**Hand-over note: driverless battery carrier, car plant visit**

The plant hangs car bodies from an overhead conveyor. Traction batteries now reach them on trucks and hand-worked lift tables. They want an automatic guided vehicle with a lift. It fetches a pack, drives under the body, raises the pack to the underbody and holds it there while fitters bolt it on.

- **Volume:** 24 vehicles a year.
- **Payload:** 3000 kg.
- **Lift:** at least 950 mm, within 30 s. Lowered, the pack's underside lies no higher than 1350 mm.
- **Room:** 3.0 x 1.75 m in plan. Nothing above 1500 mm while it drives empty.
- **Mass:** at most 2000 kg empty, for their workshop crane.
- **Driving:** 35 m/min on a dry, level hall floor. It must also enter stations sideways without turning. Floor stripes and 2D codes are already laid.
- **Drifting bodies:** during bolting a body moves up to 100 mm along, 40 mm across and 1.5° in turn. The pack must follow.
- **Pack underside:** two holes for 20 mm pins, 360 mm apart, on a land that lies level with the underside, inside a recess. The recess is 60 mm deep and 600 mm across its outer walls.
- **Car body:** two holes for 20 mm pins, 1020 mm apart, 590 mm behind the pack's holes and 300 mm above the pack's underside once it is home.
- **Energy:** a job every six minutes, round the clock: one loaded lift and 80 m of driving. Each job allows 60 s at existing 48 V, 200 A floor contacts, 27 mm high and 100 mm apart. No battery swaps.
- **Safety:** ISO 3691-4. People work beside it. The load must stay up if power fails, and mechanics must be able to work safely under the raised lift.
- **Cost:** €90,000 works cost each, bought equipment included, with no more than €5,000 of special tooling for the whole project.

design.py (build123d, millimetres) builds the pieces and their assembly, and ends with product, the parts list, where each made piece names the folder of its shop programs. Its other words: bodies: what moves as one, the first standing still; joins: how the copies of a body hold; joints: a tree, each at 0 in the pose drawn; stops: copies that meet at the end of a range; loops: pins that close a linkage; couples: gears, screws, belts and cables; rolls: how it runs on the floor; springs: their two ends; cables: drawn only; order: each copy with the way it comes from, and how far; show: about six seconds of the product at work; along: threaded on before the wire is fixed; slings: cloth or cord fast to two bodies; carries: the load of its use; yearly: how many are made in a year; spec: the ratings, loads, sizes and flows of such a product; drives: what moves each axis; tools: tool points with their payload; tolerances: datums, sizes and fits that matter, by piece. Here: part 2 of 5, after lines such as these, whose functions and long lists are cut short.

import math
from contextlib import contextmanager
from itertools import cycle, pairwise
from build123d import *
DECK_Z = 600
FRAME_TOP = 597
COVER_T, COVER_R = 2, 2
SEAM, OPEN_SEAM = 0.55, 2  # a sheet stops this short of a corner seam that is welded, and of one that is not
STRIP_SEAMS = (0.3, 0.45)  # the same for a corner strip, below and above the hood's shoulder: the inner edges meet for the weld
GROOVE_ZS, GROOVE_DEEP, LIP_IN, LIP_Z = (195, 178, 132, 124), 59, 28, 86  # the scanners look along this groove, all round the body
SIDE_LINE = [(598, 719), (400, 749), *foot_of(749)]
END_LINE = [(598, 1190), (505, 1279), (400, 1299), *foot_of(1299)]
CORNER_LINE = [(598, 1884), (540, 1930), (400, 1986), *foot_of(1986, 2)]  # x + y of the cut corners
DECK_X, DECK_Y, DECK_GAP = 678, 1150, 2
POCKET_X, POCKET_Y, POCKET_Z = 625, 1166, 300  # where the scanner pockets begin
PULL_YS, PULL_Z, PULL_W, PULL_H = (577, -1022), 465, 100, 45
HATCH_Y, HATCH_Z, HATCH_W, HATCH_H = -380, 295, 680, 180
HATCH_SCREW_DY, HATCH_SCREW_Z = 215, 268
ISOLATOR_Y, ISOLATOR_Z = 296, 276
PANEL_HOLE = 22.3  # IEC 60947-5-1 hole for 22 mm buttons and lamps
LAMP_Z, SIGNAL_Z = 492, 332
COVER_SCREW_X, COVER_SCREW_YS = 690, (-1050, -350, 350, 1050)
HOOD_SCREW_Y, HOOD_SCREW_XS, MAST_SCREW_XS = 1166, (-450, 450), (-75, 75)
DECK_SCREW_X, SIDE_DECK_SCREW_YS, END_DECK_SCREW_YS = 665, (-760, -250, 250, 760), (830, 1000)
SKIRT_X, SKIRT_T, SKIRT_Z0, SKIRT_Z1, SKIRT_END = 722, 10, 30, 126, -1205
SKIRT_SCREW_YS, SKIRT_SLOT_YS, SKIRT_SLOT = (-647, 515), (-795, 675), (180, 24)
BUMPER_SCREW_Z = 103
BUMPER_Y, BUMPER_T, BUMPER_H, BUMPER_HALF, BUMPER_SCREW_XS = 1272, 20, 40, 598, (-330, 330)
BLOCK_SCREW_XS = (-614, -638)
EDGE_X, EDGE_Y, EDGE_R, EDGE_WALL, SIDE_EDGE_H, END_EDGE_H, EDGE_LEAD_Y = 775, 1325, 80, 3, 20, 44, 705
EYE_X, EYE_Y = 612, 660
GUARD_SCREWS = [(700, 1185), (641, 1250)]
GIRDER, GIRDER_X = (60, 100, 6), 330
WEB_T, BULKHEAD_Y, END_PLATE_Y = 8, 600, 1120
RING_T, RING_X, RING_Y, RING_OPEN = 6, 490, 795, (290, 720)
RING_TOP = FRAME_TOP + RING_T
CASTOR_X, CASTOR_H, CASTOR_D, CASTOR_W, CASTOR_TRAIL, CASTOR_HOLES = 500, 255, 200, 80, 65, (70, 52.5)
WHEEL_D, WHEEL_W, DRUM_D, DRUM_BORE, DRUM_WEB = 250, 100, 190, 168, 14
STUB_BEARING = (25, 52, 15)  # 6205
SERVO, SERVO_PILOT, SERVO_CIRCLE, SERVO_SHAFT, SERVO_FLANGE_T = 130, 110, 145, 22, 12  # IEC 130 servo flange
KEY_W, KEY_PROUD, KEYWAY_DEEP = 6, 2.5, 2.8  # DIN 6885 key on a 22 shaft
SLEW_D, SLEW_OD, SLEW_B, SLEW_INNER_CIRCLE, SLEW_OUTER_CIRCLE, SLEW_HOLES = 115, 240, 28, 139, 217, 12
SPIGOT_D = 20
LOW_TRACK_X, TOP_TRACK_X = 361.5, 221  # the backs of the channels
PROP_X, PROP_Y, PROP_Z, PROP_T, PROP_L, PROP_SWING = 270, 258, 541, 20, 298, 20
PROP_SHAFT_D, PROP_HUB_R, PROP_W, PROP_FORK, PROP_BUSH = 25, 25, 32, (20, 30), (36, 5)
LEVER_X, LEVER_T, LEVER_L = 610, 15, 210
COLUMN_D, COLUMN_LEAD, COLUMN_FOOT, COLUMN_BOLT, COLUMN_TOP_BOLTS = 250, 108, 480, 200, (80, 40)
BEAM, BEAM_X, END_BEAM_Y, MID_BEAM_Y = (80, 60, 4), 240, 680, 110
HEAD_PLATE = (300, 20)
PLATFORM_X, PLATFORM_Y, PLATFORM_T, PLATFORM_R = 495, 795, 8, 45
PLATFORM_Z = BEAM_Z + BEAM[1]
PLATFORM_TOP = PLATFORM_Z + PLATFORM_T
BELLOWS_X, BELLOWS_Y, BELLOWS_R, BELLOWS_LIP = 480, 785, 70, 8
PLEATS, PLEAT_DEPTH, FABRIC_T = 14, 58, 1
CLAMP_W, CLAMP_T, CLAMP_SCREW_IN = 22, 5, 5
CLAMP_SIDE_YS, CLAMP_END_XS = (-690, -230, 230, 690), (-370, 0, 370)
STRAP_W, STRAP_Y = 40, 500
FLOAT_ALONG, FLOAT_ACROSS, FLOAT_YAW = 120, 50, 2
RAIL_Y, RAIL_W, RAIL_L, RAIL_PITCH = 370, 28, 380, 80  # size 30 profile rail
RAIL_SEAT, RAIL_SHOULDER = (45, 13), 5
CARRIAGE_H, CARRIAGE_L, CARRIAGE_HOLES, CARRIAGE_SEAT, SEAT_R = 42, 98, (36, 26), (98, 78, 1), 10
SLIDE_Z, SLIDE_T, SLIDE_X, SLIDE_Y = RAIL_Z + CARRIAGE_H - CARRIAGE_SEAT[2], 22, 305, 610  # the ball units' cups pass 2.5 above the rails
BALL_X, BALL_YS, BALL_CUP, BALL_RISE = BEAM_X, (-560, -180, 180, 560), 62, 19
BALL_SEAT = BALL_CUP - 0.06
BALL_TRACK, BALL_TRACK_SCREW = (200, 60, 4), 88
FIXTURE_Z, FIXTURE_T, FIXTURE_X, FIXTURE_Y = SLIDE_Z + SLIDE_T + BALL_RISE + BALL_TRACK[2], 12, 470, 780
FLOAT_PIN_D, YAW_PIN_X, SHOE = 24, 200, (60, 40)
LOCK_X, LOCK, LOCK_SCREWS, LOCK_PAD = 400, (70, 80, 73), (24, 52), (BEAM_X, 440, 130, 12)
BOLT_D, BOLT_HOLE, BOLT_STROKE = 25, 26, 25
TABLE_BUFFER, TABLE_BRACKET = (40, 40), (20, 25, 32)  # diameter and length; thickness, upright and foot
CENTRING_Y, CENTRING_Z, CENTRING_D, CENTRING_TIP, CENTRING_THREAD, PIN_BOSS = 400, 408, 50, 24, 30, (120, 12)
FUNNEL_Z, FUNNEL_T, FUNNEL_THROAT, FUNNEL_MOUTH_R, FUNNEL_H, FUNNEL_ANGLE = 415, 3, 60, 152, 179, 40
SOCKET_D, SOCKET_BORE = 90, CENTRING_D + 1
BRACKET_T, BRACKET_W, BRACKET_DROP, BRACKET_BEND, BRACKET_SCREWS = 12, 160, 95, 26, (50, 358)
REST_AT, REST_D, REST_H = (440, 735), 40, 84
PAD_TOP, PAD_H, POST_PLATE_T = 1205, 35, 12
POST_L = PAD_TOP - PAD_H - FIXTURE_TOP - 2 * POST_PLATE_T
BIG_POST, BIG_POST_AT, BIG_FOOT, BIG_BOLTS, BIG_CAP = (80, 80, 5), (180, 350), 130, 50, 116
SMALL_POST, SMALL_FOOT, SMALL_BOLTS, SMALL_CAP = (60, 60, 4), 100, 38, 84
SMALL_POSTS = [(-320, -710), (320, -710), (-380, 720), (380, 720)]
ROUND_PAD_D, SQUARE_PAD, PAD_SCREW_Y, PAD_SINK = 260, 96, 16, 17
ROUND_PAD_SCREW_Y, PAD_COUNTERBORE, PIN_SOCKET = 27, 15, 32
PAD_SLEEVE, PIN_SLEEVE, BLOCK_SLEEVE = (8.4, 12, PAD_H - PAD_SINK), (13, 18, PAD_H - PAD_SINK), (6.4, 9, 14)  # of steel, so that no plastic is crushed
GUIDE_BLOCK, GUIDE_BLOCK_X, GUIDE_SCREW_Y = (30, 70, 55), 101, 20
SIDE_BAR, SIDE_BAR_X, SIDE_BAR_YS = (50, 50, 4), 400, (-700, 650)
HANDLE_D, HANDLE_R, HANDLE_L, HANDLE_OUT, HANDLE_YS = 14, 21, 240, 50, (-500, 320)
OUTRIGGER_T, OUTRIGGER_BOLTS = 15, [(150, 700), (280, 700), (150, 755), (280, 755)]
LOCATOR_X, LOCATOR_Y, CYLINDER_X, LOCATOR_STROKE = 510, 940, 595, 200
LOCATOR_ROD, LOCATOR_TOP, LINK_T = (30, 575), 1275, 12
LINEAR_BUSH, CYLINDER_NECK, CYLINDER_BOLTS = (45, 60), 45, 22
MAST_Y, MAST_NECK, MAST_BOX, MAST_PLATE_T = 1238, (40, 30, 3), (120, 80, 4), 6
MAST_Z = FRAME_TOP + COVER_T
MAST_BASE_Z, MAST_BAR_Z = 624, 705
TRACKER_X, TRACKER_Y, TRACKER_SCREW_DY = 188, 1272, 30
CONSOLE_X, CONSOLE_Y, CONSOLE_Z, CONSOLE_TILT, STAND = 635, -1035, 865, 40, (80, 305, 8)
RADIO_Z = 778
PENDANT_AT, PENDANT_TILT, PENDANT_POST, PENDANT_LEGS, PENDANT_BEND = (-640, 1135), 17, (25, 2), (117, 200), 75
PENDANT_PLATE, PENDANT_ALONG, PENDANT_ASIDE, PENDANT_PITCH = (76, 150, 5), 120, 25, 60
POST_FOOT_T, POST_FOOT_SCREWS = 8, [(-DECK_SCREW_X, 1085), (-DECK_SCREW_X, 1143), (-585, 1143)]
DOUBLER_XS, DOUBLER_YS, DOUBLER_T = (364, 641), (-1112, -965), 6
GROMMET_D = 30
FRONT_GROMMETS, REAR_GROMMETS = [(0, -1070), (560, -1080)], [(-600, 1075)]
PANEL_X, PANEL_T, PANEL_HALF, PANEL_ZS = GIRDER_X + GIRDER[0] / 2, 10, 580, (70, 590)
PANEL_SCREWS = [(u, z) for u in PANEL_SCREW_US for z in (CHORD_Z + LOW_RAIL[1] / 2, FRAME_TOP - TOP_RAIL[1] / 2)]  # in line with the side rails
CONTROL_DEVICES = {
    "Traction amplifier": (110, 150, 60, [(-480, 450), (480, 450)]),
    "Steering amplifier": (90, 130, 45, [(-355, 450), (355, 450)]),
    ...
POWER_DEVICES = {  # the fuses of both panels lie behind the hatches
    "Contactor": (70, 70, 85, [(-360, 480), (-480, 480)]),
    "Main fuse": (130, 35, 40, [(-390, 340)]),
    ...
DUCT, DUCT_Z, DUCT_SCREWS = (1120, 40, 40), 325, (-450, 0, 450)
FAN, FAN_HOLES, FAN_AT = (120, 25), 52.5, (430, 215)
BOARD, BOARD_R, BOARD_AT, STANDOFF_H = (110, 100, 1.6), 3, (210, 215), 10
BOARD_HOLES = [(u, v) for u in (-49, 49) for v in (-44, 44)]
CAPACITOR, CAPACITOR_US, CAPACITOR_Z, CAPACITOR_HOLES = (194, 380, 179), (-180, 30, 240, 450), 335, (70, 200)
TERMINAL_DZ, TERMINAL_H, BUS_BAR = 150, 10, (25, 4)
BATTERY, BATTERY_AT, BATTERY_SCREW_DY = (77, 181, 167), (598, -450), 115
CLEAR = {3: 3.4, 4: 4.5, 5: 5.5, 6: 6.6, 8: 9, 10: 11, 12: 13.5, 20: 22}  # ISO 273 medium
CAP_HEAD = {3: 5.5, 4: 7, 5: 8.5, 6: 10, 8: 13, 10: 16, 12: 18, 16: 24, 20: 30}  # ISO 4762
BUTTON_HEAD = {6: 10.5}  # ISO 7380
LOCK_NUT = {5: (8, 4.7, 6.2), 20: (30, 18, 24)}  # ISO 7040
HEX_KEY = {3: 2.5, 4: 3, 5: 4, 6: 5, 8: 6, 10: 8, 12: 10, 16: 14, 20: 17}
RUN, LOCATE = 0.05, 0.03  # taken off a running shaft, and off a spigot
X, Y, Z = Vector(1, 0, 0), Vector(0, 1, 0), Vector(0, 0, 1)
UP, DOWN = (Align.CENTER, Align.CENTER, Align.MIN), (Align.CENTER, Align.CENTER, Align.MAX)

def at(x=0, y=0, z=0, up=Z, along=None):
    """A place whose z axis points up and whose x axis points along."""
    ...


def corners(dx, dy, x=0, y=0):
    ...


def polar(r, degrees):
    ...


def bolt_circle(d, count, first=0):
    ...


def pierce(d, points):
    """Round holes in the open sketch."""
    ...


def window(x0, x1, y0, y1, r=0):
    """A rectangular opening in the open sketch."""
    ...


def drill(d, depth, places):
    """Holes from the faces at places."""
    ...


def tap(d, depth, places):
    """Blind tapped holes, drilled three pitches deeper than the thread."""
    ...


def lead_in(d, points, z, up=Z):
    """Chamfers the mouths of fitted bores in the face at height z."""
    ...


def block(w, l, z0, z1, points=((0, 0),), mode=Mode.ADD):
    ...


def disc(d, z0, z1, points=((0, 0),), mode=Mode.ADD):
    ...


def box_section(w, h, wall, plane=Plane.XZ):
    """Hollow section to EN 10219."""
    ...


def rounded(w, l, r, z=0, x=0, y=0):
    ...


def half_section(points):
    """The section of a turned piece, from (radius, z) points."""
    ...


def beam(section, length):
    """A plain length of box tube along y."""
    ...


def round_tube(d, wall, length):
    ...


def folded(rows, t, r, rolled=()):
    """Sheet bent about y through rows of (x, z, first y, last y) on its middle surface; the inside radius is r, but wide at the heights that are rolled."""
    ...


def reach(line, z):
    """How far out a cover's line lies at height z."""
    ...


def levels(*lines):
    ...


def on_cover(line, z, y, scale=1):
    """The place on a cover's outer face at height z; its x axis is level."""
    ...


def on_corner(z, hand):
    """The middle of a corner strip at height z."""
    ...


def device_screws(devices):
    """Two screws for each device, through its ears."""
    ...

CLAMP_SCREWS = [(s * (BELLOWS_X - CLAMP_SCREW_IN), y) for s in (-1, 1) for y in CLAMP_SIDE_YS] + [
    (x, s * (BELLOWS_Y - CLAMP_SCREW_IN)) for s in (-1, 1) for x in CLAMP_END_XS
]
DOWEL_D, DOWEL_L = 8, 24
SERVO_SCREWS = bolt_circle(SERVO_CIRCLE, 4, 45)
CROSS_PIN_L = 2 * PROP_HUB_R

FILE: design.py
def make_service_prop():
    """A pair swings up behind the lower rollers' nuts, which come to rest in the forks 34 mm below the top of the stroke"""
    notch, horn = PROP_FORK
    with BuildPart() as prop:
        with BuildSketch():
            Circle(PROP_HUB_R)
            edge = [(0, PROP_W / 2), (PROP_L - 70, PROP_W / 2), (PROP_L - 30, horn), (PROP_L, horn)]
            Polygon(*[(x, -y) for x, y in edge], *edge[::-1], align=None)
            pierce(2 * notch, [(PROP_L, 0)])
            pierce(PROP_SHAFT_D, [(0, 0)])
        extrude(amount=PROP_T)
        drill(DOWEL_D, CROSS_PIN_L, [at(0, PROP_HUB_R, PROP_T / 2, Y)])
    return prop.part


PROP_PIN_XS = (PROP_X + PROP_T / 2, -PROP_X - PROP_T / 2)
PROP_SHAFT_XS = (-LEVER_X - LEVER_T, PANEL_X - 2)


def make_prop_shaft():
    with BuildPart() as shaft:
        disc(PROP_SHAFT_D - RUN, *PROP_SHAFT_XS)
        drill(DOWEL_D, PROP_SHAFT_D, [at(0, PROP_SHAFT_D / 2, x, Y) for x in PROP_PIN_XS])
        drill(DOWEL_D, PROP_SHAFT_D, [at(PROP_SHAFT_D / 2, 0, -LEVER_X - LEVER_T / 2, X)])
    return shaft.part


PROP_BUSH_X = PROP_X + PROP_T + 0.5


def make_prop_bush():
    return round_tube(*PROP_BUSH, PANEL_X - PROP_BUSH_X)


def make_prop_lever():
    """It hangs behind the left hatch, where it is worked with nobody under the platform"""
    with BuildPart() as lever:
        with BuildSketch():
            Circle(PROP_HUB_R)
            with Locations((LEVER_L / 2, 0)):
                SlotCenterToCenter(LEVER_L, 24)
            pierce(PROP_SHAFT_D, [(0, 0)])
        extrude(amount=LEVER_T)
        drill(DOWEL_D, CROSS_PIN_L, [at(0, PROP_HUB_R, LEVER_T / 2, Y)])
    return lever.part


def make_long_beam():
    return beam(BEAM, 2 * END_BEAM_Y - BEAM[0])


def make_end_beam():
    return beam(BEAM, 2 * LOW_TRACK_X)


def make_mid_beam():
    return beam(BEAM, 2 * BEAM_X - BEAM[0])


def make_head_plate():
    with BuildPart() as plate:
        with BuildSketch():
            RectangleRounded(HEAD_PLATE[0], 2 * MID_BEAM_Y + 50, 15)
            pierce(CLEAR[12], corners(*COLUMN_TOP_BOLTS))
        extrude(amount=HEAD_PLATE[1])
    return plate.part


PLATFORM_CABLE_HOLE, PLATFORM_GROMMET_D = (165, 600), 40


def make_platform_plate():
    with BuildPart() as plate:
        with BuildSketch():
            RectangleRounded(2 * PLATFORM_X, 2 * PLATFORM_Y, PLATFORM_R)
            window(-110, 110, -60, 60, 15)
            for s in (-1, 1):  # for the centring pins
                window(-130, 130, s * (CENTRING_Y - 170), s * (CENTRING_Y + 170), 30)
            pierce(CLEAR[5], CLAMP_SCREWS)
            pierce(PLATFORM_GROMMET_D, [PLATFORM_CABLE_HOLE])
        extrude(amount=PLATFORM_T)
    return plate.part


BELLOWS_H = PLATFORM_Z - RING_TOP
FOLD_STEP = (BELLOWS_H - 2 * FABRIC_T) / (2 * PLEATS)
FOLD_W = FABRIC_T * PLEAT_DEPTH / FOLD_STEP  # the cloth's thickness, measured level


def pleats(out=0):
    """The folds from the ring up to the platform, as (distance outside the bellows' face, z)."""
    return [(out - PLEAT_DEPTH * (k % 2 == 0), FABRIC_T + k * FOLD_STEP) for k in range(2 * PLEATS + 1)]


def bellows_section(half):
    """The pleats, and the two lips that the clamp strips hold."""
    back = -PLEAT_DEPTH - FOLD_W
    outside = [(BELLOWS_LIP, 0), (BELLOWS_LIP, FABRIC_T), *pleats(), (BELLOWS_LIP, BELLOWS_H - FABRIC_T), (BELLOWS_LIP, BELLOWS_H)]
    with BuildSketch(Plane.XZ.offset(-half)) as section:
        Polygon(*outside, (back, BELLOWS_H), *pleats(-FOLD_W)[::-1], (back, 0), align=None)
    return section.sketch


def bellows_panel(half, screws, round_ends):
    with BuildPart() as panel:
        extrude(bellows_section(half), amount=2 * half, dir=-Y)
        for s in round_ends:
            revolve(bellows_section(s * half), Axis((-BELLOWS_R, s * half, 0), Z * s), 90)
        drill(CLEAR[5], FABRIC_T, [at(-CLAMP_SCREW_IN, y, z) for y in screws for z in (0, BELLOWS_H)])
    return panel.part


def make_side_bellows():
    return bellows_panel(BELLOWS_Y - BELLOWS_R, CLAMP_SIDE_YS, (-1, 1))


def make_end_bellows():
    return bellows_panel(BELLOWS_X - BELLOWS_R - 0.1, CLAMP_END_XS, ())


def make_bellows_strap():
    """Red webbing, sewn into the folds of the bellows; its ends lie against the clamp strips."""
    edge, low = CLAMP_W / 2 - CLAMP_SCREW_IN, FABRIC_T + 0.1
    outer = [(edge + FABRIC_T, low), (edge + FABRIC_T, FABRIC_T + FOLD_STEP)]
    inner = [(edge, low), (edge, FOLD_STEP)]
    upper = lambda points: [(u, BELLOWS_H - z) for u, z in points[::-1]]
    with BuildPart() as strap:
        with BuildSketch(Plane.XZ):
            Polygon(*outer, *pleats(FOLD_W + 0.1)[2:-2], *upper(outer), *[*inner, *pleats(0.1)[1:-1], *upper(inner)][::-1], align=None)
        extrude(amount=STRAP_W / 2, both=True)
    return strap.part


def clamp_strip(half, screws):
    with BuildPart() as strip:
        with BuildSketch():
            Rectangle(CLAMP_W, 2 * half)
            pierce(5, [(0, y) for y in screws])
        extrude(amount=CLAMP_T)
    return strip.part


def make_side_clamp():
    return clamp_strip(BELLOWS_Y - BELLOWS_R - 2, CLAMP_SIDE_YS)


def make_end_clamp():
    return clamp_strip(BELLOWS_X - BELLOWS_R - 2, CLAMP_END_XS)


# ---------------------------------------------------------------- floating table

RAIL_SCREW_YS = [RAIL_PITCH * k for k in range(-2, 3)]
RAILS = corners(BEAM_X, RAIL_Y)
CARRIAGE_SCREWS = [point for x, y in RAILS for point in corners(*CARRIAGE_HOLES, x, y)]
BALLS = [(s * BALL_X, y) for s in (-1, 1) for y in BALL_YS]
FLOAT_PINS = [(0, 0), (-YAW_PIN_X, 0), (YAW_PIN_X, 0)]
CENTRING_PINS = [(0, -CENTRING_Y), (0, CENTRING_Y)]
YAW_SLOT = FLOAT_PIN_D + 2 * round(YAW_PIN_X * math.sin(math.radians(FLOAT_YAW)))
SHOE_SLOT = SHOE[0] + 2 * FLOAT_ACROSS
TOOLING_HOLES = corners(BALL_X, RAIL_Y - 100)  # they hold the plate on the machine


def make_rail_seat():
    """The four are milled in one setting on the welded platform, each with a shoulder for its rail."""
    w, h = RAIL_SEAT
    with BuildPart() as seat:
        block(w, RAIL_L, 0, h + RAIL_SHOULDER)
        block(w, RAIL_L, h, h + RAIL_SHOULDER, [((RAIL_W - w) / 2, 0)], Mode.SUBTRACT)
        drill(8, h, [at(0, y, h) for y in RAIL_SCREW_YS])
    return seat.part


LOCK_PAD_TOP = PLATFORM_TOP + LOCK_PAD[3]


def make_lock_pad():
    """It carries a lock from the long beam out over the platform's plate."""
    x0, x1, w, t = LOCK_PAD
    with BuildPart() as pad:
        with BuildSketch():
            add(rounded(x1 - x0, w, 10, x=(x0 + x1) / 2))
            pierce(8, corners(*LOCK_SCREWS, LOCK_X))
        extrude(amount=t)
    return pad.part


TABLE_BUFFER_Y, TABLE_BUFFER_Z = SLIDE_Y + FLOAT_ALONG + TABLE_BUFFER[1], SLIDE_Z + SLIDE_T / 2


def make_buffer_bracket():
    """Drawn as y and height; its foot reaches back over the end beam."""
    t, upright, foot = TABLE_BRACKET
    y0, y1, high = END_BEAM_Y - BEAM[0] / 2, TABLE_BUFFER_Y, TABLE_BUFFER_Z - PLATFORM_TOP
    top = high + TABLE_BUFFER[0] / 2
    with BuildPart() as bracket:
        with BuildSketch() as outline:
            Polygon((y0, 0), (y1 + upright - 5, 0), (y1 + upright, foot), (y1 + upright, top), (y1, top), (y1, foot), (y0 + 60, foot), (y0, 12), align=None)
            fillet(outline.vertices().sort_by_distance((y1, foot, 0))[0], 8)
        extrude(amount=t)
        drill(8, upright, [at(y1 + upright, high, t / 2, X)])
    return bracket.part


def make_slide_plate():
    with BuildPart() as plate:
        with BuildSketch():
            RectangleRounded(2 * SLIDE_X, 2 * SLIDE_Y, 40)
            for s in (-1, 1):
                window(-175, 175, s * 60, s * 530, 40)
                window(s * (YAW_PIN_X - FLOAT_ACROSS - 16), s * (YAW_PIN_X + FLOAT_ACROSS + 16), -YAW_SLOT / 2, YAW_SLOT / 2, 8)
            window(-SHOE_SLOT / 2, SHOE_SLOT / 2, -SHOE[1] / 2, SHOE[1] / 2, 7)
            pierce(BALL_SEAT, BALLS)
            pierce(CLEAR[10], CARRIAGE_SCREWS)
            pierce(CLEAR[8], TOOLING_HOLES)
        extrude(amount=SLIDE_T)
        lead_in(BALL_SEAT, BALLS, SLIDE_T)
        for x, y in RAILS:  # milled seats for the carriages
            extrude(rounded(*CARRIAGE_SEAT[:2], SEAT_R, 0, x, y), amount=CARRIAGE_SEAT[2], mode=Mode.SUBTRACT)
    return plate.part


FLOAT_PIN_Z = SLIDE_Z - 2
FLOAT_PIN_NECK = SLIDE_T + 6  # the shoulders stay clear of the slide plate while the loaded fixture sags by 2
SHOE_H = FLOAT_PIN_NECK - 0.5


def make_slide_shoe():
    with BuildPart() as shoe:
        with BuildSketch():
            RectangleRounded(SHOE[0], SHOE[1] - 2 * RUN, 8)
            pierce(FLOAT_PIN_D, [(0, 0)])
        extrude(amount=SHOE_H)
        lead_in(FLOAT_PIN_D, [(0, 0)], SHOE_H)
    return shoe.part


FLOAT_PIN_L, FIXTURE_SPIGOT, FLOAT_THREAD = FIXTURE_Z - FLOAT_PIN_Z, FIXTURE_T - 1, 21
FLOAT_PIN = [
    (0, 0), (FLOAT_PIN_D / 2 - 1, 0), ((FLOAT_PIN_D - RUN) / 2, 1), ((FLOAT_PIN_D - RUN) / 2, FLOAT_PIN_NECK), (22, FLOAT_PIN_NECK), (22, FLOAT_PIN_L),
    ((SPIGOT_D - LOCATE) / 2, FLOAT_PIN_L), ((SPIGOT_D - LOCATE) / 2, FLOAT_PIN_L + FIXTURE_SPIGOT - 1), (SPIGOT_D / 2 - 1, FLOAT_PIN_L + FIXTURE_SPIGOT),
    (0, FLOAT_PIN_L + FIXTURE_SPIGOT),
]


def make_float_pin():
    with BuildPart() as pin:
        revolve(half_section(FLOAT_PIN), Axis.Z)
        tap(12, FLOAT_THREAD, [at(), at(z=FLOAT_PIN_L + FIXTURE_SPIGOT)])
    return pin.part


def make_ball_track():
    with BuildPart() as plate:
        with BuildSketch():
            RectangleRounded(*BALL_TRACK[:2], 6)
            pierce(CLEAR[6], [(s * BALL_TRACK_SCREW, 0) for s in (-1, 1)])
        extrude(amount=BALL_TRACK[2])
    return plate.part


FUNNEL_SLOPE = math.tan(math.radians(FUNNEL_ANGLE))
CENTRING_L = FIXTURE_Z - CENTRING_Z
CENTRING_PIN = [(0, 0), (CENTRING_TIP / 2, 0), (CENTRING_D / 2, (CENTRING_D - CENTRING_TIP) / 2 / FUNNEL_SLOPE), (CENTRING_D / 2, CENTRING_L), (0, CENTRING_L)]


def make_centring_pin():
    """As the lift comes down the two centre the table for its locks; they hang free in their sockets. Each is set there before its screw is tightened."""
    with BuildPart() as pin:
        revolve(half_section(CENTRING_PIN), Axis.Z)
        tap(20, CENTRING_THREAD, [at(z=CENTRING_L)])
    return pin.part


def make_pin_boss():
    """Spreads a centring pin's moment into the fixture plate"""
    with BuildPart() as boss:
        disc(PIN_BOSS[0], 0, PIN_BOSS[1])
        Hole(CLEAR[20] / 2)
    return boss.part


def on_funnel(r, out=0):
    """The point at radius r of a funnel's inner cone, or of one that lies further out; z = 0 is the top of its bracket."""
    return (r, FUNNEL_H - (FUNNEL_MOUTH_R + out / math.cos(math.radians(FUNNEL_ANGLE)) - r) / FUNNEL_SLOPE)


def make_funnel():
    out = polar(FUNNEL_T, -FUNNEL_ANGLE)
    rim = (FUNNEL_MOUTH_R + out[0], FUNNEL_H + out[1])
    with BuildPart() as funnel:
        revolve(half_section([on_funnel(FUNNEL_THROAT / 2, FUNNEL_T), rim, on_funnel(FUNNEL_MOUTH_R), on_funnel(FUNNEL_THROAT / 2)]), Axis.Z)
    return funnel.part


SOCKET_LIP = on_funnel(SOCKET_D / 2 - 2, FUNNEL_T)
FUNNEL_SOCKET = [(SOCKET_BORE / 2, 0), (SOCKET_D / 2, 0), (SOCKET_D / 2, SOCKET_LIP[1]), SOCKET_LIP, on_funnel(SOCKET_BORE / 2, FUNNEL_T)]


def make_funnel_socket():
    """The funnel lies in its cone and is welded to it all round."""
    with BuildPart() as socket:
        revolve(half_section(FUNNEL_SOCKET), Axis.Z)
    return socket.part


def make_funnel_bracket():
    """An angle on the bulkhead, which lies at x = 0; the funnel's socket stands on z = 0."""
    t, half, out = BRACKET_T, BRACKET_W / 2, BULKHEAD_Y - CENTRING_Y
    with BuildPart() as bracket:
        add(folded([(t / 2, -BRACKET_DROP, -half, half), (t / 2, -t / 2, -half, half), (out + 60, -t / 2, -half, half)], t, BRACKET_BEND))
        drill(10, t, [at(0, s * BRACKET_SCREWS[0], BRACKET_SCREWS[1] - FUNNEL_Z, -X) for s in (-1, 1)])
        drill(FUNNEL_THROAT, t, [at(out)])
    return bracket.part


def make_rest_post():
    """Catches the fixture plate if a pack is set down on its edge."""
    with BuildPart() as post:
        disc(REST_D, 0, REST_H)
    return post.part


# ---------------------------------------------------------------- fixture

BIG_POSTS = corners(*BIG_POST_AT)
BIG_POST_BOLTS = [point for x, y in BIG_POSTS for point in corners(BIG_BOLTS, BIG_BOLTS, x, y)]
SMALL_POST_BOLTS = [point for x, y in SMALL_POSTS for point in corners(SMALL_BOLTS, SMALL_BOLTS, x, y)]
BALL_TRACK_SCREWS = [(x + s * BALL_TRACK_SCREW, y) for x, y in BALLS for s in (-1, 1)]
OUTRIGGER_SCREWS = [(s * x, y) for s in (-1, 1) for x, y in OUTRIGGER_BOLTS]


def make_fixture_plate():
    with BuildPart() as plate:
        with BuildSketch():
            RectangleRounded(2 * FIXTURE_X, 2 * FIXTURE_Y, 20)
            for s in (-1, 1):
                window(-130, 130, s * 60, s * 250, 30)
                window(-130, 130, s * 480, s * 650, 30)
            pierce(SPIGOT_D, FLOAT_PINS)
            pierce(CLEAR[20], CENTRING_PINS)
            pierce(BOLT_HOLE, [(s * LOCK_X, 0) for s in (-1, 1)])
            pierce(18, CARRIAGE_SCREWS)  # the carriages' screws go in through these
            pierce(12, BIG_POST_BOLTS)
            pierce(8, SMALL_POST_BOLTS)
            pierce(6, BALL_TRACK_SCREWS)
            pierce(10, OUTRIGGER_SCREWS)
        extrude(amount=FIXTURE_T)
        lead_in(SPIGOT_D, FLOAT_PINS, 0, -Z)
    return plate.part


SIDE_BAR_Y, HEAD_HOLE = sum(SIDE_BAR_YS) / 2, 14
HANDLE_SCREW_YS = [y + s * HANDLE_L / 2 for y in HANDLE_YS for s in (-1, 1)]


def make_side_bar():
    with BuildPart() as bar:
        extrude(box_section(*SIDE_BAR), amount=(SIDE_BAR_YS[1] - SIDE_BAR_YS[0]) / 2, both=True)
        for d, s in ((CLEAR[8], 1), (HEAD_HOLE, -1)):  # the screws' heads pass the inner wall
            drill(d, SIDE_BAR[2] + 1, [at(s * SIDE_BAR[0] / 2, y - SIDE_BAR_Y, 0, X) for y in HANDLE_SCREW_YS])
    return bar.part


HANDLE_THREAD = 14


def make_handle():
    with BuildPart() as handle:
        with BuildLine(Plane.XZ) as path:
            FilletPolyline((-HANDLE_L / 2, 0), (-HANDLE_L / 2, HANDLE_OUT), (HANDLE_L / 2, HANDLE_OUT), (HANDLE_L / 2, 0), radius=HANDLE_R)
        with BuildSketch():
            with Locations((-HANDLE_L / 2, 0)):
                Circle(HANDLE_D / 2)
        sweep(path=path.line)
        tap(8, HANDLE_THREAD, [at(s * HANDLE_L / 2) for s in (-1, 1)])
    return handle.part


def post_foot(size, pitch, screw):
    with BuildPart() as foot:
        with BuildSketch():
            RectangleRounded(size, size, 10)
            pierce(CLEAR[screw], corners(pitch, pitch))
            pierce(14, [(0, 0)])  # vent
        extrude(amount=POST_PLATE_T)
    return foot.part


def make_big_foot():
    return post_foot(BIG_FOOT, BIG_BOLTS, 12)


def make_small_foot():
    return post_foot(SMALL_FOOT, SMALL_BOLTS, 8)


def make_big_post():
    return beam(BIG_POST, POST_L)


def make_small_post():
    return beam(SMALL_POST, POST_L)


def make_big_cap():
    with BuildPart() as cap:
        with BuildSketch():
            Circle(BIG_CAP / 2)
            pierce(8, [(0, s * ROUND_PAD_SCREW_Y) for s in (-1, 1)])
            pierce(12, [(0, 0)])
        extrude(amount=POST_PLATE_T)
    return cap.part


def make_small_cap():
    with BuildPart() as cap:
        with BuildSketch():
            Circle(SMALL_CAP / 2)
            pierce(8, [(0, s * PAD_SCREW_Y) for s in (-1, 1)])
        extrude(amount=POST_PLATE_T)
    return cap.part


ROUND_PAD = [(0, 0), (ROUND_PAD_D / 2 - 25, 0), (ROUND_PAD_D / 2, 12), (ROUND_PAD_D / 2, PAD_H - 2), (ROUND_PAD_D / 2 - 2, PAD_H), (0, PAD_H)]


def make_front_pad():
    with BuildPart() as pad:
        revolve(half_section(ROUND_PAD), Axis.Z)
        with Locations(*[(0, s * ROUND_PAD_SCREW_Y, PAD_H) for s in (-1, 1)]):
            CounterBoreHole(PAD_SLEEVE[1] / 2, PAD_COUNTERBORE / 2, PAD_SINK)
    return pad.part


def make_rear_pad():
    with BuildPart() as pad:
        add(make_front_pad())
        with Locations((0, 0, PAD_H)):  # for the pin that locates the pack
            CounterBoreHole(PIN_SLEEVE[1] / 2, PIN_SOCKET / 2, PAD_SINK)
        tap(8, 20, [at(GUIDE_BLOCK_X, s * GUIDE_SCREW_Y, PAD_H) for s in (-1, 1)])
    return pad.part


def make_square_pad():
    with BuildPart() as pad:
        extrude(rounded(SQUARE_PAD, SQUARE_PAD, 8), amount=PAD_H)
        chamfer(pad.edges().group_by(Axis.Z)[-1], 2)
        with Locations(*[(0, s * PAD_SCREW_Y, PAD_H) for s in (-1, 1)]):
            CounterBoreHole(PAD_SLEEVE[1] / 2, PAD_COUNTERBORE / 2, PAD_SINK)
    return pad.part


GUIDE_SCREW_SEAT = PAD_SLEEVE[2]
GUIDE_BLOCK_SIDE = [
    (-GUIDE_BLOCK[0] / 2, 0), (GUIDE_BLOCK[0] / 2, 0), (GUIDE_BLOCK[0] / 2, GUIDE_BLOCK[2]), (-9.5, GUIDE_BLOCK[2]), (-GUIDE_BLOCK[0] / 2, GUIDE_BLOCK[2] - 20),
]


def make_guide_block():
    """The two enter the recess, 600 wide and 60 deep, in the underside of the pack's rear end, and their slopes lead it onto the pins."""
    with BuildPart() as guide:
        with BuildSketch(Plane.XZ):
            Polygon(*GUIDE_BLOCK_SIDE, align=None)
        extrude(amount=GUIDE_BLOCK[1] / 2, both=True)
        with Locations(*[(0, s * GUIDE_SCREW_Y, GUIDE_BLOCK[2]) for s in (-1, 1)]):
            CounterBoreHole(PAD_SLEEVE[1] / 2, PAD_COUNTERBORE / 2, GUIDE_BLOCK[2] - GUIDE_SCREW_SEAT)
    return guide.part


LOCATING_TAIL, LOCATING_RELIEF, LOCATING_COLLAR = 30, 4, PAD_SINK - 1  # the collar lies below the face of a pad
LOCATING_PIN = [
    (0, -LOCATING_TAIL), (4.7, -LOCATING_TAIL), (6, 1.3 - LOCATING_TAIL), (6, -LOCATING_RELIEF), (4.7, -LOCATING_RELIEF), (4.7, 0), (15, 0), (15, LOCATING_COLLAR),
    (10, LOCATING_COLLAR), (10, 42), (1, 68), (0, 68),
]


def make_locating_pin():
    with BuildPart() as pin:
        revolve(half_section(LOCATING_PIN), Axis.Z)
        drill(6, 15, [at(0, 0, LOCATING_COLLAR / 2, X)])  # for a tommy bar
    return pin.part


LINEAR_BUSH_SCREWS = bolt_circle(LINEAR_BUSH[1], 4, 45)


def make_outrigger():
    with BuildPart() as plate:
        with BuildSketch() as outline:
            Polygon((125, 680), (305, 680), (305, 790), (650, 900), (650, 1000), (470, 1000), (125, 790), align=None)
            fillet(outline.vertices(), 15)
            pierce(CLEAR[10], OUTRIGGER_BOLTS)
            pierce(LINEAR_BUSH[0], [(LOCATOR_X, LOCATOR_Y)])
            pierce(6, [(LOCATOR_X + x, LOCATOR_Y + y) for x, y in LINEAR_BUSH_SCREWS])
            pierce(CYLINDER_NECK + 1, [(CYLINDER_X, LOCATOR_Y)])
            pierce(CLEAR[5], corners(CYLINDER_BOLTS, CYLINDER_BOLTS, CYLINDER_X, LOCATOR_Y))
        extrude(amount=OUTRIGGER_T)
        for z, up in ((0, -Z), (OUTRIGGER_T, Z)):  # it is turned over for the left side
            lead_in(LINEAR_BUSH[0], [(LOCATOR_X, LOCATOR_Y)], z, up)
    return plate.part


def make_locator_rod():
    with BuildPart() as rod:
        disc(LOCATOR_ROD[0], -LOCATOR_ROD[1], 0)
        tap(12, 20, [at()])
    return rod.part


LINK_L = CYLINDER_X - LOCATOR_X


def make_locator_link():
    with BuildPart() as link:
        with BuildSketch():
            with Locations((LINK_L / 2, 0)):
                SlotCenterToCenter(LINK_L, 44)
            pierce(CLEAR[12], [(0, 0), (LINK_L, 0)])
        extrude(amount=LINK_T)
    return link.part


# ---------------------------------------------------------------- covers

COVER_TOP = SIDE_LINE[0][0]
HATCH_SCREW_YS = [HATCH_Y + s * HATCH_SCREW_DY for s in (-1, 1)]
CLINCH_HOLE = 8.7

def make_side_cover():
    half = lambda z: reach(CORNER_LINE, z) - reach(SIDE_LINE, z) - OPEN_SEAM
    rows = [(reach(SIDE_LINE, z), z, -half(z), half(z)) for z in levels(SIDE_LINE, CORNER_LINE)]
    face = SIDE_LINE[1][1] + COVER_T / 2
    with BuildPart() as cover:
        add(folded([(DECK_X + DECK_GAP, COVER_TOP, *rows[0][2:]), *rows], COVER_T, COVER_R, GROOVE_ZS))
        block(200, 200, FRAME_TOP - 4, DECK_Z, [(face - 50, s * (DECK_Y + 100)) for s in (-1, 1)], Mode.SUBTRACT)  # the hoods' flanges lie here
        block(200, 200, 0, POCKET_Z, [(face, POCKET_Y + 100)], Mode.SUBTRACT)
        with BuildSketch(Plane.YZ.offset(face)):  # service opening, with two tabs for the hatch's screws
            with Locations((HATCH_Y, HATCH_Z)):
                RectangleRounded(HATCH_W - 50, HATCH_H - 40, 10)
            for y in HATCH_SCREW_YS:
                window(y - 25, y + 25, 150, HATCH_SCREW_Z + 20, 10)
        extrude(amount=-COVER_T, mode=Mode.SUBTRACT)
        with BuildSketch(*[Plane(on_cover(SIDE_LINE, PULL_Z, y)) for y in PULL_YS]):
            Rectangle(PULL_W + 0.4, PULL_H + 0.4)
        extrude(amount=-COVER_T, mode=Mode.SUBTRACT)
        with BuildSketch(Plane.YZ.offset(SKIRT_X)):
            with Locations(*[(y, BUMPER_SCREW_Z - 25) for y in SKIRT_SLOT_YS]):
                RectangleRounded(SKIRT_SLOT[0], 2 * 20 + SKIRT_SLOT[1], 5)
        extrude(amount=-COVER_T, mode=Mode.SUBTRACT)
        drill(CLINCH_HOLE, COVER_T, [on_cover(SIDE_LINE, HATCH_SCREW_Z, y) for y in HATCH_SCREW_YS])
        drill(PANEL_HOLE, COVER_T, [on_cover(SIDE_LINE, ISOLATOR_Z, ISOLATOR_Y)])
        drill(CLEAR[6], COVER_T, [on_cover(SIDE_LINE, BUMPER_SCREW_Z, y) for y in SKIRT_SCREW_YS])
        drill(CLEAR[6], COVER_T, [at(COVER_SCREW_X, y, COVER_TOP) for y in COVER_SCREW_YS])
    return cover.part


def make_end_hood():
    """Drawn facing +x."""
    half = lambda z: reach(CORNER_LINE, z) - reach(END_LINE, z) - SEAM
    rows = [(reach(END_LINE, z), z, -half(z), half(z)) for z in levels(END_LINE, CORNER_LINE)]
    wide = SIDE_LINE[0][1] - 2
    flange = [(y, COVER_TOP, -wide, wide) for y in (DECK_Y + DECK_GAP, CORNER_LINE[0][1] - wide - 3)]
    with BuildPart() as hood:
        add(folded([*flange, *rows], COVER_T, COVER_R, GROOVE_ZS))
        block(200, 200, 0, POCKET_Z, [(BUMPER_Y, -POCKET_X - 100)], Mode.SUBTRACT)
        drill(CLEAR[6], COVER_T, [at(HOOD_SCREW_Y, x, COVER_TOP) for x in HOOD_SCREW_XS + MAST_SCREW_XS])
        drill(CLEAR[6], COVER_T, [on_cover(END_LINE, BUMPER_SCREW_Z, x) for x in BUMPER_SCREW_XS])
        drill(CLEAR[6], COVER_T, [on_cover(END_LINE, BUMPER_SCREW_Z, -x) for x in BLOCK_SCREW_XS])
    return hood.part


def corner_strip(hand, bottom):
    """Closes a corner between hood and side cover; drawn facing +x."""
    rows = []
    for z in [*(z for z in levels(SIDE_LINE, END_LINE, CORNER_LINE) if z > bottom), bottom]:
        c = reach(CORNER_LINE, z)
        at_cover = (c - 2 * reach(SIDE_LINE, z)) / 2**0.5 + SEAM
        at_hood = (2 * reach(END_LINE, z) - c) / 2**0.5 - STRIP_SEAMS[z > END_LINE[1][0]]
        rows.append((c / 2**0.5, z, *sorted((hand * at_cover, hand * at_hood))))
    with BuildPart() as strip:
        add(folded(rows, COVER_T, COVER_R, GROOVE_ZS))
        drill(PANEL_HOLE, COVER_T, [on_corner(z, hand) for z in (LAMP_Z, SIGNAL_Z)])
    return strip.part


def make_scanner_corner():
    return corner_strip(1, POCKET_Z)


def make_bumper_corner():
    return corner_strip(-1, CORNER_LINE[-1][0])


def make_hatch():
    with BuildPart() as hatch:
        with BuildSketch():
            RectangleRounded(HATCH_W, HATCH_H, 6)
            pierce(CLEAR[6], [(s * HATCH_SCREW_DY, HATCH_SCREW_Z - HATCH_Z) for s in (-1, 1)])
        extrude(amount=COVER_T)
    return hatch.part


DECK_T = DECK_Z - FRAME_TOP
SIDE_DECK_SCREWS = [(DECK_SCREW_X, y) for y in SIDE_DECK_SCREW_YS]
END_DECK_SCREWS = [(s * x, y) for s in (-1, 1) for x in (GIRDER_X, DECK_SCREW_X) for y in END_DECK_SCREW_YS]


def make_side_deck():
    with BuildPart() as deck:
        with BuildSketch():
            with Locations((RING_X + DECK_GAP, 0)):
                Rectangle(DECK_X - RING_X - DECK_GAP, 2 * RING_Y, align=(Align.MIN, Align.CENTER))
            pierce(CLEAR[6], SIDE_DECK_SCREWS)
            pierce(CLEAR[20], [(EYE_X, s * EYE_Y) for s in (-1, 1)])
        extrude(amount=DECK_T)
    return deck.part


def end_deck(end, grommets, screws=()):
    with BuildPart() as deck:
        with BuildSketch():
            with Locations((0, end * (RING_Y + DECK_GAP + DECK_Y) / 2)):
                Rectangle(2 * DECK_X, DECK_Y - RING_Y - DECK_GAP)
            pierce(CLEAR[6], [*((x, end * y) for x, y in END_DECK_SCREWS), *screws])
            pierce(GROMMET_D, grommets)
        extrude(amount=DECK_T)
    return deck.part


def make_front_deck():
    return end_deck(-1, FRONT_GROMMETS)


def make_rear_deck():
    return end_deck(1, REAR_GROMMETS, POST_FOOT_SCREWS)


def make_deck_doubler():
    """Under the console's stand, from girder to rail"""
    (x0, x1), (y0, y1) = DOUBLER_XS, DOUBLER_YS
    with BuildPart() as doubler:
        with BuildSketch():
            add(rounded(x1 - x0, y1 - y0, 10, 0, (x0 + x1) / 2, (y0 + y1) / 2))
            pierce(GROMMET_D + 14, FRONT_GROMMETS[1:])
        extrude(amount=DOUBLER_T)
    return doubler.part


def make_skirt():
    with BuildPart() as skirt:
        with BuildSketch():
            with Locations((SKIRT_END, SKIRT_Z0)):
                Rectangle(POCKET_Y - SKIRT_END, SKIRT_Z1 - SKIRT_Z0, align=Align.MIN)
            with Locations(*[(y, BUMPER_SCREW_Z - 5) for y in SKIRT_SLOT_YS]):
                RectangleRounded(*SKIRT_SLOT, 6, mode=Mode.SUBTRACT)
            pierce(CLEAR[6], [(y, BUMPER_SCREW_Z) for y in SKIRT_SCREW_YS])
            pierce(CLEAR[6], [(EDGE_LEAD_Y, SKIRT_Z0 + SIDE_EDGE_H / 2)])  # for the safety edge's lead
        extrude(amount=SKIRT_T)
    return skirt.part


BUMPER_Z = LIP_Z


def make_bumper_rail():
    with BuildPart() as rail:
        Box(BUMPER_T, 2 * BUMPER_HALF, BUMPER_H, align=(Align.MIN, Align.CENTER, Align.MIN))
        drill(CLEAR[6], BUMPER_T, [at(BUMPER_T, x, BUMPER_SCREW_Z - BUMPER_Z, X) for x in BUMPER_SCREW_XS])
    return rail.part


BLOCK_FACE_X, BLOCK_FACE_Y, BLOCK_SCREW_SEAT = 748, 1298, BLOCK_SLEEVE[2]


def make_corner_block():
    """The black bumper round the corner at -x, +y."""
    cut, start, side = CORNER_LINE[-1][1] + 3, -BUMPER_HALF - 2, 2 - SKIRT_END
    inner, outer = (BUMPER_Y - cut, BUMPER_Y, 0), (-BLOCK_FACE_X, BLOCK_FACE_Y, 0)
    with BuildPart() as bumper:
        with BuildSketch() as outline:
            Polygon((start, BUMPER_Y), (start, BLOCK_FACE_Y), outer, (-BLOCK_FACE_X, side), (side - cut, side), inner, align=None)
            fillet(outline.vertices().sort_by_distance(outer)[0], 45)
            fillet(outline.vertices().sort_by_distance(inner)[0], 6)
        extrude(amount=BUMPER_H)
        with Locations(*[at(x, BLOCK_FACE_Y, BUMPER_SCREW_Z - BUMPER_Z, Y) for x in BLOCK_SCREW_XS]):
            CounterBoreHole(BLOCK_SLEEVE[1] / 2, 5.5, BLOCK_FACE_Y - BUMPER_Y - BLOCK_SCREW_SEAT, 30)
    return bumper.part


GUARD_T = 15


def make_scanner_guard():
    with BuildPart() as guard:
        with BuildSketch() as outline:
            with Locations((POCKET_X + 4, POCKET_Y + 4)):
                Rectangle(120, 128, align=Align.MIN)
            fillet(outline.vertices().sort_by(Axis((0, 0, 0), (1, 1, 0)))[-1], 55)
            pierce(CLEAR[6], GUARD_SCREWS)
        extrude(amount=GUARD_T)
    return guard.part


# ---------------------------------------------------------------- mast, console stand and pendant post

MAST_NECK_Y = HOOD_SCREW_Y + 8
TRACKER_SCREWS = [(s * TRACKER_X, -TRACKER_Y + k * TRACKER_SCREW_DY) for s in (-1, 1) for k in (-1, 1)]


def make_mast_foot():
    with BuildPart() as foot:
        with BuildSketch():
            with Locations((0, -MAST_NECK_Y)):
                RectangleRounded(180, 42, 6)
            pierce(CLEAR[6], [(x, -HOOD_SCREW_Y) for x in MAST_SCREW_XS])
        extrude(amount=MAST_PLATE_T)
    return foot.part


def make_mast_neck():
    return beam(MAST_NECK, MAST_BASE_Z - MAST_Z - MAST_PLATE_T)


def make_mast_base():
    with BuildPart() as base:
        with BuildSketch():
            with Locations((0, -MAST_Y - MAST_BOX[1] / 2)):
                RectangleRounded(MAST_BOX[0], 124, 8, align=(Align.CENTER, Align.MIN))
            pierce(8, [(0, -MAST_Y), (0, -MAST_NECK_Y)])  # vents
        extrude(amount=MAST_PLATE_T)
    return base.part


def make_mast_box():
    return beam(MAST_BOX, MAST_BAR_Z - MAST_BASE_Z - MAST_PLATE_T)


def make_mast_bar():
    with BuildPart() as bar:
        with BuildSketch():
            with Locations((0, -MAST_Y)):
                RectangleRounded(2 * TRACKER_X + 90, MAST_BOX[1], 8)
            with Locations(*[(s * TRACKER_X, -TRACKER_Y) for s in (-1, 1)]):
                RectangleRounded(90, 106, 8)
            pierce(CLEAR[6], TRACKER_SCREWS)
        extrude(amount=MAST_PLATE_T)
    return bar.part


CONSOLE_CIRCLE = 56
CONSOLE_SCREWS = [(u, CONSOLE_Z - DECK_Z + v) for u, v in bolt_circle(CONSOLE_CIRCLE, 2, -CONSOLE_TILT)]
RADIO_HOLES = [(0, -22), (0, 22)]
RADIO_SCREWS = [(u, RADIO_Z - DECK_Z + v) for u, v in RADIO_HOLES]


def make_console_stand():
    with BuildPart() as stand:
        with BuildSketch() as outline:
            Rectangle(*STAND[:2], align=(Align.CENTER, Align.MIN))
            fillet(outline.vertices().group_by(Axis.Y)[-1], 15)
            pierce(CLEAR[6], CONSOLE_SCREWS + RADIO_SCREWS)
        extrude(amount=STAND[2])
    return stand.part


PENDANT_WAY = Vector(math.sin(math.radians(PENDANT_TILT)), 0, math.cos(math.radians(PENDANT_TILT)))
PENDANT_FACE = PENDANT_WAY.cross(Y)
PENDANT_KNEE = Vector(PENDANT_BEND, 0, PENDANT_LEGS[0]) + PENDANT_FACE * PENDANT_BEND


def make_pendant_post():
    d, wall = PENDANT_POST
    with BuildPart() as post:
        with BuildLine() as path:
            Line((0, 0, 0), (0, 0, PENDANT_LEGS[0]))
            TangentArc((0, 0, PENDANT_LEGS[0]), PENDANT_KNEE, tangent=Z)
            Line(PENDANT_KNEE, PENDANT_KNEE + PENDANT_WAY * PENDANT_LEGS[1])
        with BuildSketch():
            Circle(d / 2)
            Circle(d / 2 - wall, mode=Mode.SUBTRACT)
        sweep(path=path.line)
    return post.part


def make_post_foot():
    """Carries the pendant's post through the deck onto the corner of the frame"""
    with BuildPart() as foot:
        with BuildSketch() as outline:
            Polygon((-DECK_X, 1070), (-652, 1070), (-570, 1132), (-570, 1158), (-DECK_X, 1158), align=None)
            fillet(outline.vertices(), 8)
            pierce(CLEAR[6], POST_FOOT_SCREWS)
            pierce(8, [PENDANT_AT])  # vent
        extrude(amount=POST_FOOT_T)
    return foot.part


PENDANT_HOLES = [(0, s * PENDANT_PITCH) for s in (-1, 1)]


def make_pendant_plate():
    with BuildPart() as plate:
        with BuildSketch():
            RectangleRounded(*PENDANT_PLATE[:2], 8)
            pierce(CLEAR[6], PENDANT_HOLES)
        extrude(amount=PENDANT_PLATE[2])
    return plate.part


# ---------------------------------------------------------------- panels

DUCT_SCREW_AT = [(u, DUCT_Z) for u in DUCT_SCREWS]
FAN_SCREWS = corners(FAN_HOLES, FAN_HOLES, *FAN_AT)
BOARD_SCREWS = [(BOARD_AT[0] + u, BOARD_AT[1] + v) for u, v in BOARD_HOLES]
CAPACITOR_SCREWS = [point for u in CAPACITOR_US for point in corners(*CAPACITOR_HOLES, u, CAPACITOR_Z)]


def panel_outline():
    with BuildSketch() as outline:
        with Locations((0, sum(PANEL_ZS) / 2)):
            RectangleRounded(2 * PANEL_HALF, PANEL_ZS[1] - PANEL_ZS[0], 10)
        pierce(CLEAR[6], PANEL_SCREWS)
    return outline.sketch


def make_control_panel():
    with BuildPart() as panel:
        with BuildSketch():
            add(panel_outline())
            pierce(5, device_screws(CONTROL_DEVICES) + DUCT_SCREW_AT)
            pierce(4, FAN_SCREWS)
            pierce(3, BOARD_SCREWS)
            pierce(FAN[0] - 6, [FAN_AT])
            pierce(PROP_BUSH[0] + 8, [(-PROP_Y, PROP_Z)])
        extrude(amount=PANEL_T)
    return panel.part


def make_power_panel():
    with BuildPart() as panel:
        with BuildSketch():
            add(panel_outline())
            pierce(5, device_screws(POWER_DEVICES))
            pierce(6, CAPACITOR_SCREWS)
            for u in CAPACITOR_US:
                window(u - 65, u + 65, CAPACITOR_Z - 175, CAPACITOR_Z + 175, 20)
        extrude(amount=PANEL_T)
    return panel.part


BUS_ENDS = (CAPACITOR_US[0] - 20, CAPACITOR_US[-1] + 20)


def make_bus_bar():
    """Its cable's lug lies under the first screw."""
    first, last = BUS_ENDS
    with BuildPart() as bar:
        with BuildSketch():
            with Locations(((first + last) / 2, 0)):
                RectangleRounded(last - first, BUS_BAR[0], 4)
            pierce(CLEAR[8], [(u, 0) for u in CAPACITOR_US])
        extrude(amount=BUS_BAR[1])
    return bar.part


STRAP_T, STRAP_BEND, STRAP_WIDE = 2, 3, 30
STRAP_WALL, STRAP_FOOT = BATTERY[1] / 2 + 4.5, BATTERY_SCREW_DY + 12


def make_battery_strap():
    """Drawn along x; it keeps the battery down between its two cleats."""
    t, top = STRAP_T, BATTERY[2] + STRAP_T / 2
    half = [(STRAP_WALL, top), (STRAP_WALL, t / 2), (STRAP_FOOT, t / 2)]
    with BuildPart() as strap:
        add(folded([(x, z, -STRAP_WIDE / 2, STRAP_WIDE / 2) for x, z in [(-x, z) for x, z in half[::-1]] + half], t, STRAP_BEND))
        drill(CLEAR[5], t, [at(s * BATTERY_SCREW_DY) for s in (-1, 1)])
    return strap.part


BOARD_PLUG_V = 42
BOARD_PLUGS = {"24 V": -36, "corner lamps": -14, "signal lamps": 2, "horn": 18, "fan": 34}
BOARD_INPUT = (0, -BOARD_PLUG_V)


def make_output_board():
    """Switches the lamps, the horn and the fan."""
    with BuildPart() as board:
        with BuildSketch():
            RectangleRounded(*BOARD[:2], BOARD_R)
            pierce(3.2, BOARD_HOLES)
        extrude(amount=BOARD[2])
    return board.part


# ---------------------------------------------------------------- bought: fasteners


def hexagon(across_flats, z):
    with BuildSketch(Plane.XY.offset(z)) as outline:
        RegularPolygon(across_flats / 2, 6, major_radius=False)
    return outline.sketch


def cap_screw(d, length):
    head = CAP_HEAD[d] / 2
    with BuildPart() as screw:
        revolve(half_section([(0, -length), (d / 2 - 0.5, -length), (d / 2, 0.5 - length), (d / 2, 0), (head, 0), (head, 0.9 * d), (head - 0.1 * d, d), (0, d)]), Axis.Z)
        extrude(hexagon(HEX_KEY[d], d), amount=-0.55 * d, mode=Mode.SUBTRACT)
    return screw.part


def button_screw(d, length):
    head, high = BUTTON_HEAD[d] / 2, 0.55 * d
    with BuildPart() as screw:
        with BuildSketch(Plane.XZ):
            with BuildLine():
                Polyline((0.42 * head, high), (0, high), (0, -length), (d / 2 - 0.5, -length), (d / 2, 0.5 - length), (d / 2, 0), (head, 0), (head, 0.15 * high))
                ThreePointArc((head, 0.15 * high), (0.75 * head, 0.68 * high), (0.42 * head, high))
            make_face()
        revolve(axis=Axis.Z)
        extrude(hexagon(HEX_KEY[d] - 1, high), amount=-0.6 * high, mode=Mode.SUBTRACT)
    return screw.part


def make_set_screw():
    with BuildPart() as screw:
        disc(6, -8, 0)
        extrude(hexagon(3, 0), amount=-3, mode=Mode.SUBTRACT)
    return screw.part


def lock_nut(d):
    flats, steel, high = LOCK_NUT[d]
    with BuildPart() as nut:
        extrude(hexagon(flats, 0), amount=steel)
        disc(0.93 * flats, steel, high)
        Hole(d / 2)
    return nut.part


def make_washer():
    with BuildPart() as washer:
        disc(24, 0, 2.5)
        Hole(13 / 2)
    return washer.part


def sleeve(bore, outside, length):
    return round_tube(outside - 0.1, (outside - 0.1 - bore) / 2, length)


def make_pad_sleeve():
    return sleeve(*PAD_SLEEVE)


def make_pin_sleeve():
    return sleeve(*PIN_SLEEVE)


def make_block_sleeve():
    return sleeve(*BLOCK_SLEEVE)


def dowel(length):
    with BuildPart() as pin:
        disc(DOWEL_D, 0, length)
        chamfer(pin.edges().filter_by(GeomType.CIRCLE), 0.8)
    return pin.part


def make_dowel():
    return dowel(DOWEL_L)


def make_cross_pin():
    return dowel(CROSS_PIN_L)


def make_clinch_nut():
    with BuildPart() as nut:
        disc(11, 0, 4)
        disc(CLINCH_HOLE, -0.9, 0)
        Hole(6 / 2)
    return nut.part


def make_hatch_screw():
    with BuildPart() as screw:
        revolve(half_section([(0, -10), (3, -10), (3, 0), (21, 0), (21, 3), (17, 6), (0, 6)]), Axis.Z)
        block(24, 3, 3, 6, mode=Mode.SUBTRACT)
    return screw.part


def make_standoff():
    with BuildPart() as standoff:
        extrude(hexagon(5.5, 0), amount=STANDOFF_H)
        disc(3, -6, 0)
        drill(3, 6, [at(z=STANDOFF_H)])
    return standoff.part


def make_eye_bolt():
    with BuildPart() as bolt:  # DIN 580 M20
        revolve(half_section([(0, -30), (8.5, -30), (10, -28.5), (10, 0), (20, 0), (20, 6), (4.5, 14), (0, 14)]), Axis.Z)
        with Locations(at(z=35, up=Y)):
            Torus(28, 8)
    return bolt.part


def make_panel_nut():
    with BuildPart() as nut:
        extrude(hexagon(26, -COVER_T), amount=-6)
        Hole(22 / 2)
    return nut.part


def make_tube_plug():
    d, wall = PENDANT_POST
    with BuildPart() as plug:
        disc(d, 0, 3)
        fillet(plug.edges().sort_by(Axis.Z)[-1], 2)
        disc(d - 2 * wall + 0.09, -11, 0)  # its ribs are drawn as a plain shank
    return plug.part


def grommet(d, t):
    r = d / 2
    with BuildPart() as ring:
        revolve(half_section([(r - 3, -2), (r + 3, -2), (r + 3, 0), (r, 0), (r, t), (r + 3, t), (r + 3, t + 2), (r - 3, t + 2)]), Axis.Z)
    return ring.part


def make_grommet():
    return grommet(GROMMET_D, DECK_T)


def make_platform_grommet():
    return grommet(PLATFORM_GROMMET_D, PLATFORM_T)


def make_ring_grommet():
    return grommet(GROMMET_D, RING_T)


# ---------------------------------------------------------------- bought: wheels, bearings and drives


def make_castor_plate():
    with BuildPart() as plate:
        with BuildSketch():
            RectangleRounded(175, 140, 12)
            pierce(CLEAR[12], corners(*CASTOR_HOLES))
        extrude(amount=-12)
        revolve(half_section([(0, -12), (45, -12), (45, -20), (50, -24), (45, -28), (45, -32), (0, -32)]), Axis.Z)  # with the ball race
    return plate.part


CASTOR_AXLE = (0, CASTOR_TRAIL, CASTOR_D / 2 - CASTOR_H)


def make_castor_fork():
    _, y, z = CASTOR_AXLE
    with BuildPart() as fork:
        revolve(half_section([(0, -33), (45.3, -33), (45.3, -28), (50.4, -24), (45.3, -20), (45.3, -14), (62, -14), (62, -46), (0, -46)]), Axis.Z)
        with BuildSketch(Plane.YZ.offset(CASTOR_W / 2 + 4), Plane.YZ.offset(-CASTOR_W / 2 - 14)):
            Polygon((-30, -38), (y - 26, z - 8), (y + 27, z), (y + 5, -38), align=None)
            with Locations((y, z)):
                Circle(28)
        extrude(amount=10)
        block(CASTOR_W + 28, y + 35, -46, -38, [(0, y / 2 - 12.5)])
        with Locations(at(*CASTOR_AXLE, X)):
            Cylinder(12.5, CASTOR_W + 40)
    return fork.part


def make_castor_wheel():
    """Its tread is crowned, so that it swivels under load with little scrub."""
    r, w = CASTOR_D / 2, CASTOR_W / 2
    side = [(12.6, w + 3), (32, w + 3), (34, 12), (r - 28, 12), (r - 24, w), (r - 6, w)]
    with BuildPart() as wheel:
        with BuildSketch(Plane.XZ):
            with BuildLine():
                Polyline(*side[::-1], *[(x, -z) for x, z in side])
                ThreePointArc((r - 6, -w), (r, 0), side[-1])
            make_face()
        revolve(axis=Axis.Z)
    return wheel.part


def make_tyre():
    with BuildPart() as tyre:
        Cylinder(WHEEL_D / 2, WHEEL_W)
        fillet(tyre.edges().filter_by(GeomType.CIRCLE), 6)
        Hole(DRUM_D / 2)
    return tyre.part


def bearing_ring(bore, outside):
    with BuildPart() as ring:
        disc(outside, 0, STUB_BEARING[2])
        Hole(bore / 2)
    return ring.part


def make_stub_inner_ring():
    return bearing_ring(STUB_BEARING[0], 33.6)


def make_stub_outer_ring():
    return bearing_ring(33.8, STUB_BEARING[1])


SLEW_RACE, SLEW_SINK = 89, 8.6


def make_slew_outer_ring():
    p, c = SLEW_RACE + 0.25, SLEW_B / 2
    with BuildPart() as ring:
        revolve(half_section([(p, 0), (SLEW_OD / 2 - 1, 0), (SLEW_OD / 2, 1), (SLEW_OD / 2, SLEW_B), (p, SLEW_B), (p, c + 8), (p + 8, c), (p, c - 8)]), Axis.Z)
        with Locations(*[(x, y, SLEW_B) for x, y in bolt_circle(SLEW_OUTER_CIRCLE, SLEW_HOLES)]):
            CounterBoreHole(CLEAR[8] / 2, 7, SLEW_SINK)
    return ring.part


def make_slew_inner_ring():
    p, c = SLEW_RACE - 0.25, SLEW_B / 2
    with BuildPart() as ring:  # the row of rollers is drawn as one ridge
        revolve(half_section([(SLEW_D / 2, 0), (p, 0), (p, c - 8), (p + 8.2, c), (p, c + 8), (p, SLEW_B), (SLEW_D / 2 + 1, SLEW_B), (SLEW_D / 2, SLEW_B - 1)]), Axis.Z)
        with Locations(*bolt_circle(SLEW_INNER_CIRCLE, SLEW_HOLES)):
            Hole(8 / 2)
    return ring.part


SERVO_SHAFT_L = 55
TRACTION_BOX, LIFT_BOX = (64, 110, 35, 105), (86, 125, 145, 250)  # terminal boxes: width, top, and from where to where along the motor
GLAND_L = 6
TRACTION_GLANDS = [at(x, TRACTION_BOX[1] - 13, TRACTION_BOX[2], -Z) for x in (-21, -12.5, -4, 4, 12.5, 21)]
LIFT_GLANDS = [at(x, LIFT_BOX[1], LIFT_BOX[2] + z, Y) for x in (-22, 22) for z in (22, 52, 82)]


def servo_case(length, box, gland, glands):
    """A 130 mm servo with brake and encoder; its flange lies on z = 0, the body behind it along +z, the terminal box on +y."""
    w, top, z0, z1 = box
    with BuildPart() as case:
        extrude(rounded(SERVO, SERVO, 8), amount=SERVO_FLANGE_T)
        with BuildSketch(Plane.XY.offset(SERVO_FLANGE_T)) as body:
            Rectangle(SERVO - 4, SERVO - 4)
            chamfer(body.vertices(), 38)
        extrude(amount=length - 35 - SERVO_FLANGE_T)
        disc(96, length - 35, length)
        disc(SERVO_PILOT - LOCATE, -5, 0)
        extrude(rounded(w, top, 6, z0, y=top / 2), amount=z1 - z0)
        with Locations(*glands):
            Cylinder(gland / 2, GLAND_L, align=UP)
        disc(SERVO_SHAFT + 0.2, -5, length - 20, mode=Mode.SUBTRACT)
        disc(62, 20, length - 80, mode=Mode.SUBTRACT)
        drill(CLEAR[8], SERVO_FLANGE_T, SERVO_SCREWS)
    return case.part


def keyed(shaft, z0, z1, width=KEY_W, proud=KEY_PROUD, mode=Mode.ADD):
    """A key that stands out of a shaft toward +x, or its keyway."""
    block(shaft / 2 + proud, width, z0, z1, [((shaft / 2 + proud) / 2, 0)], mode)
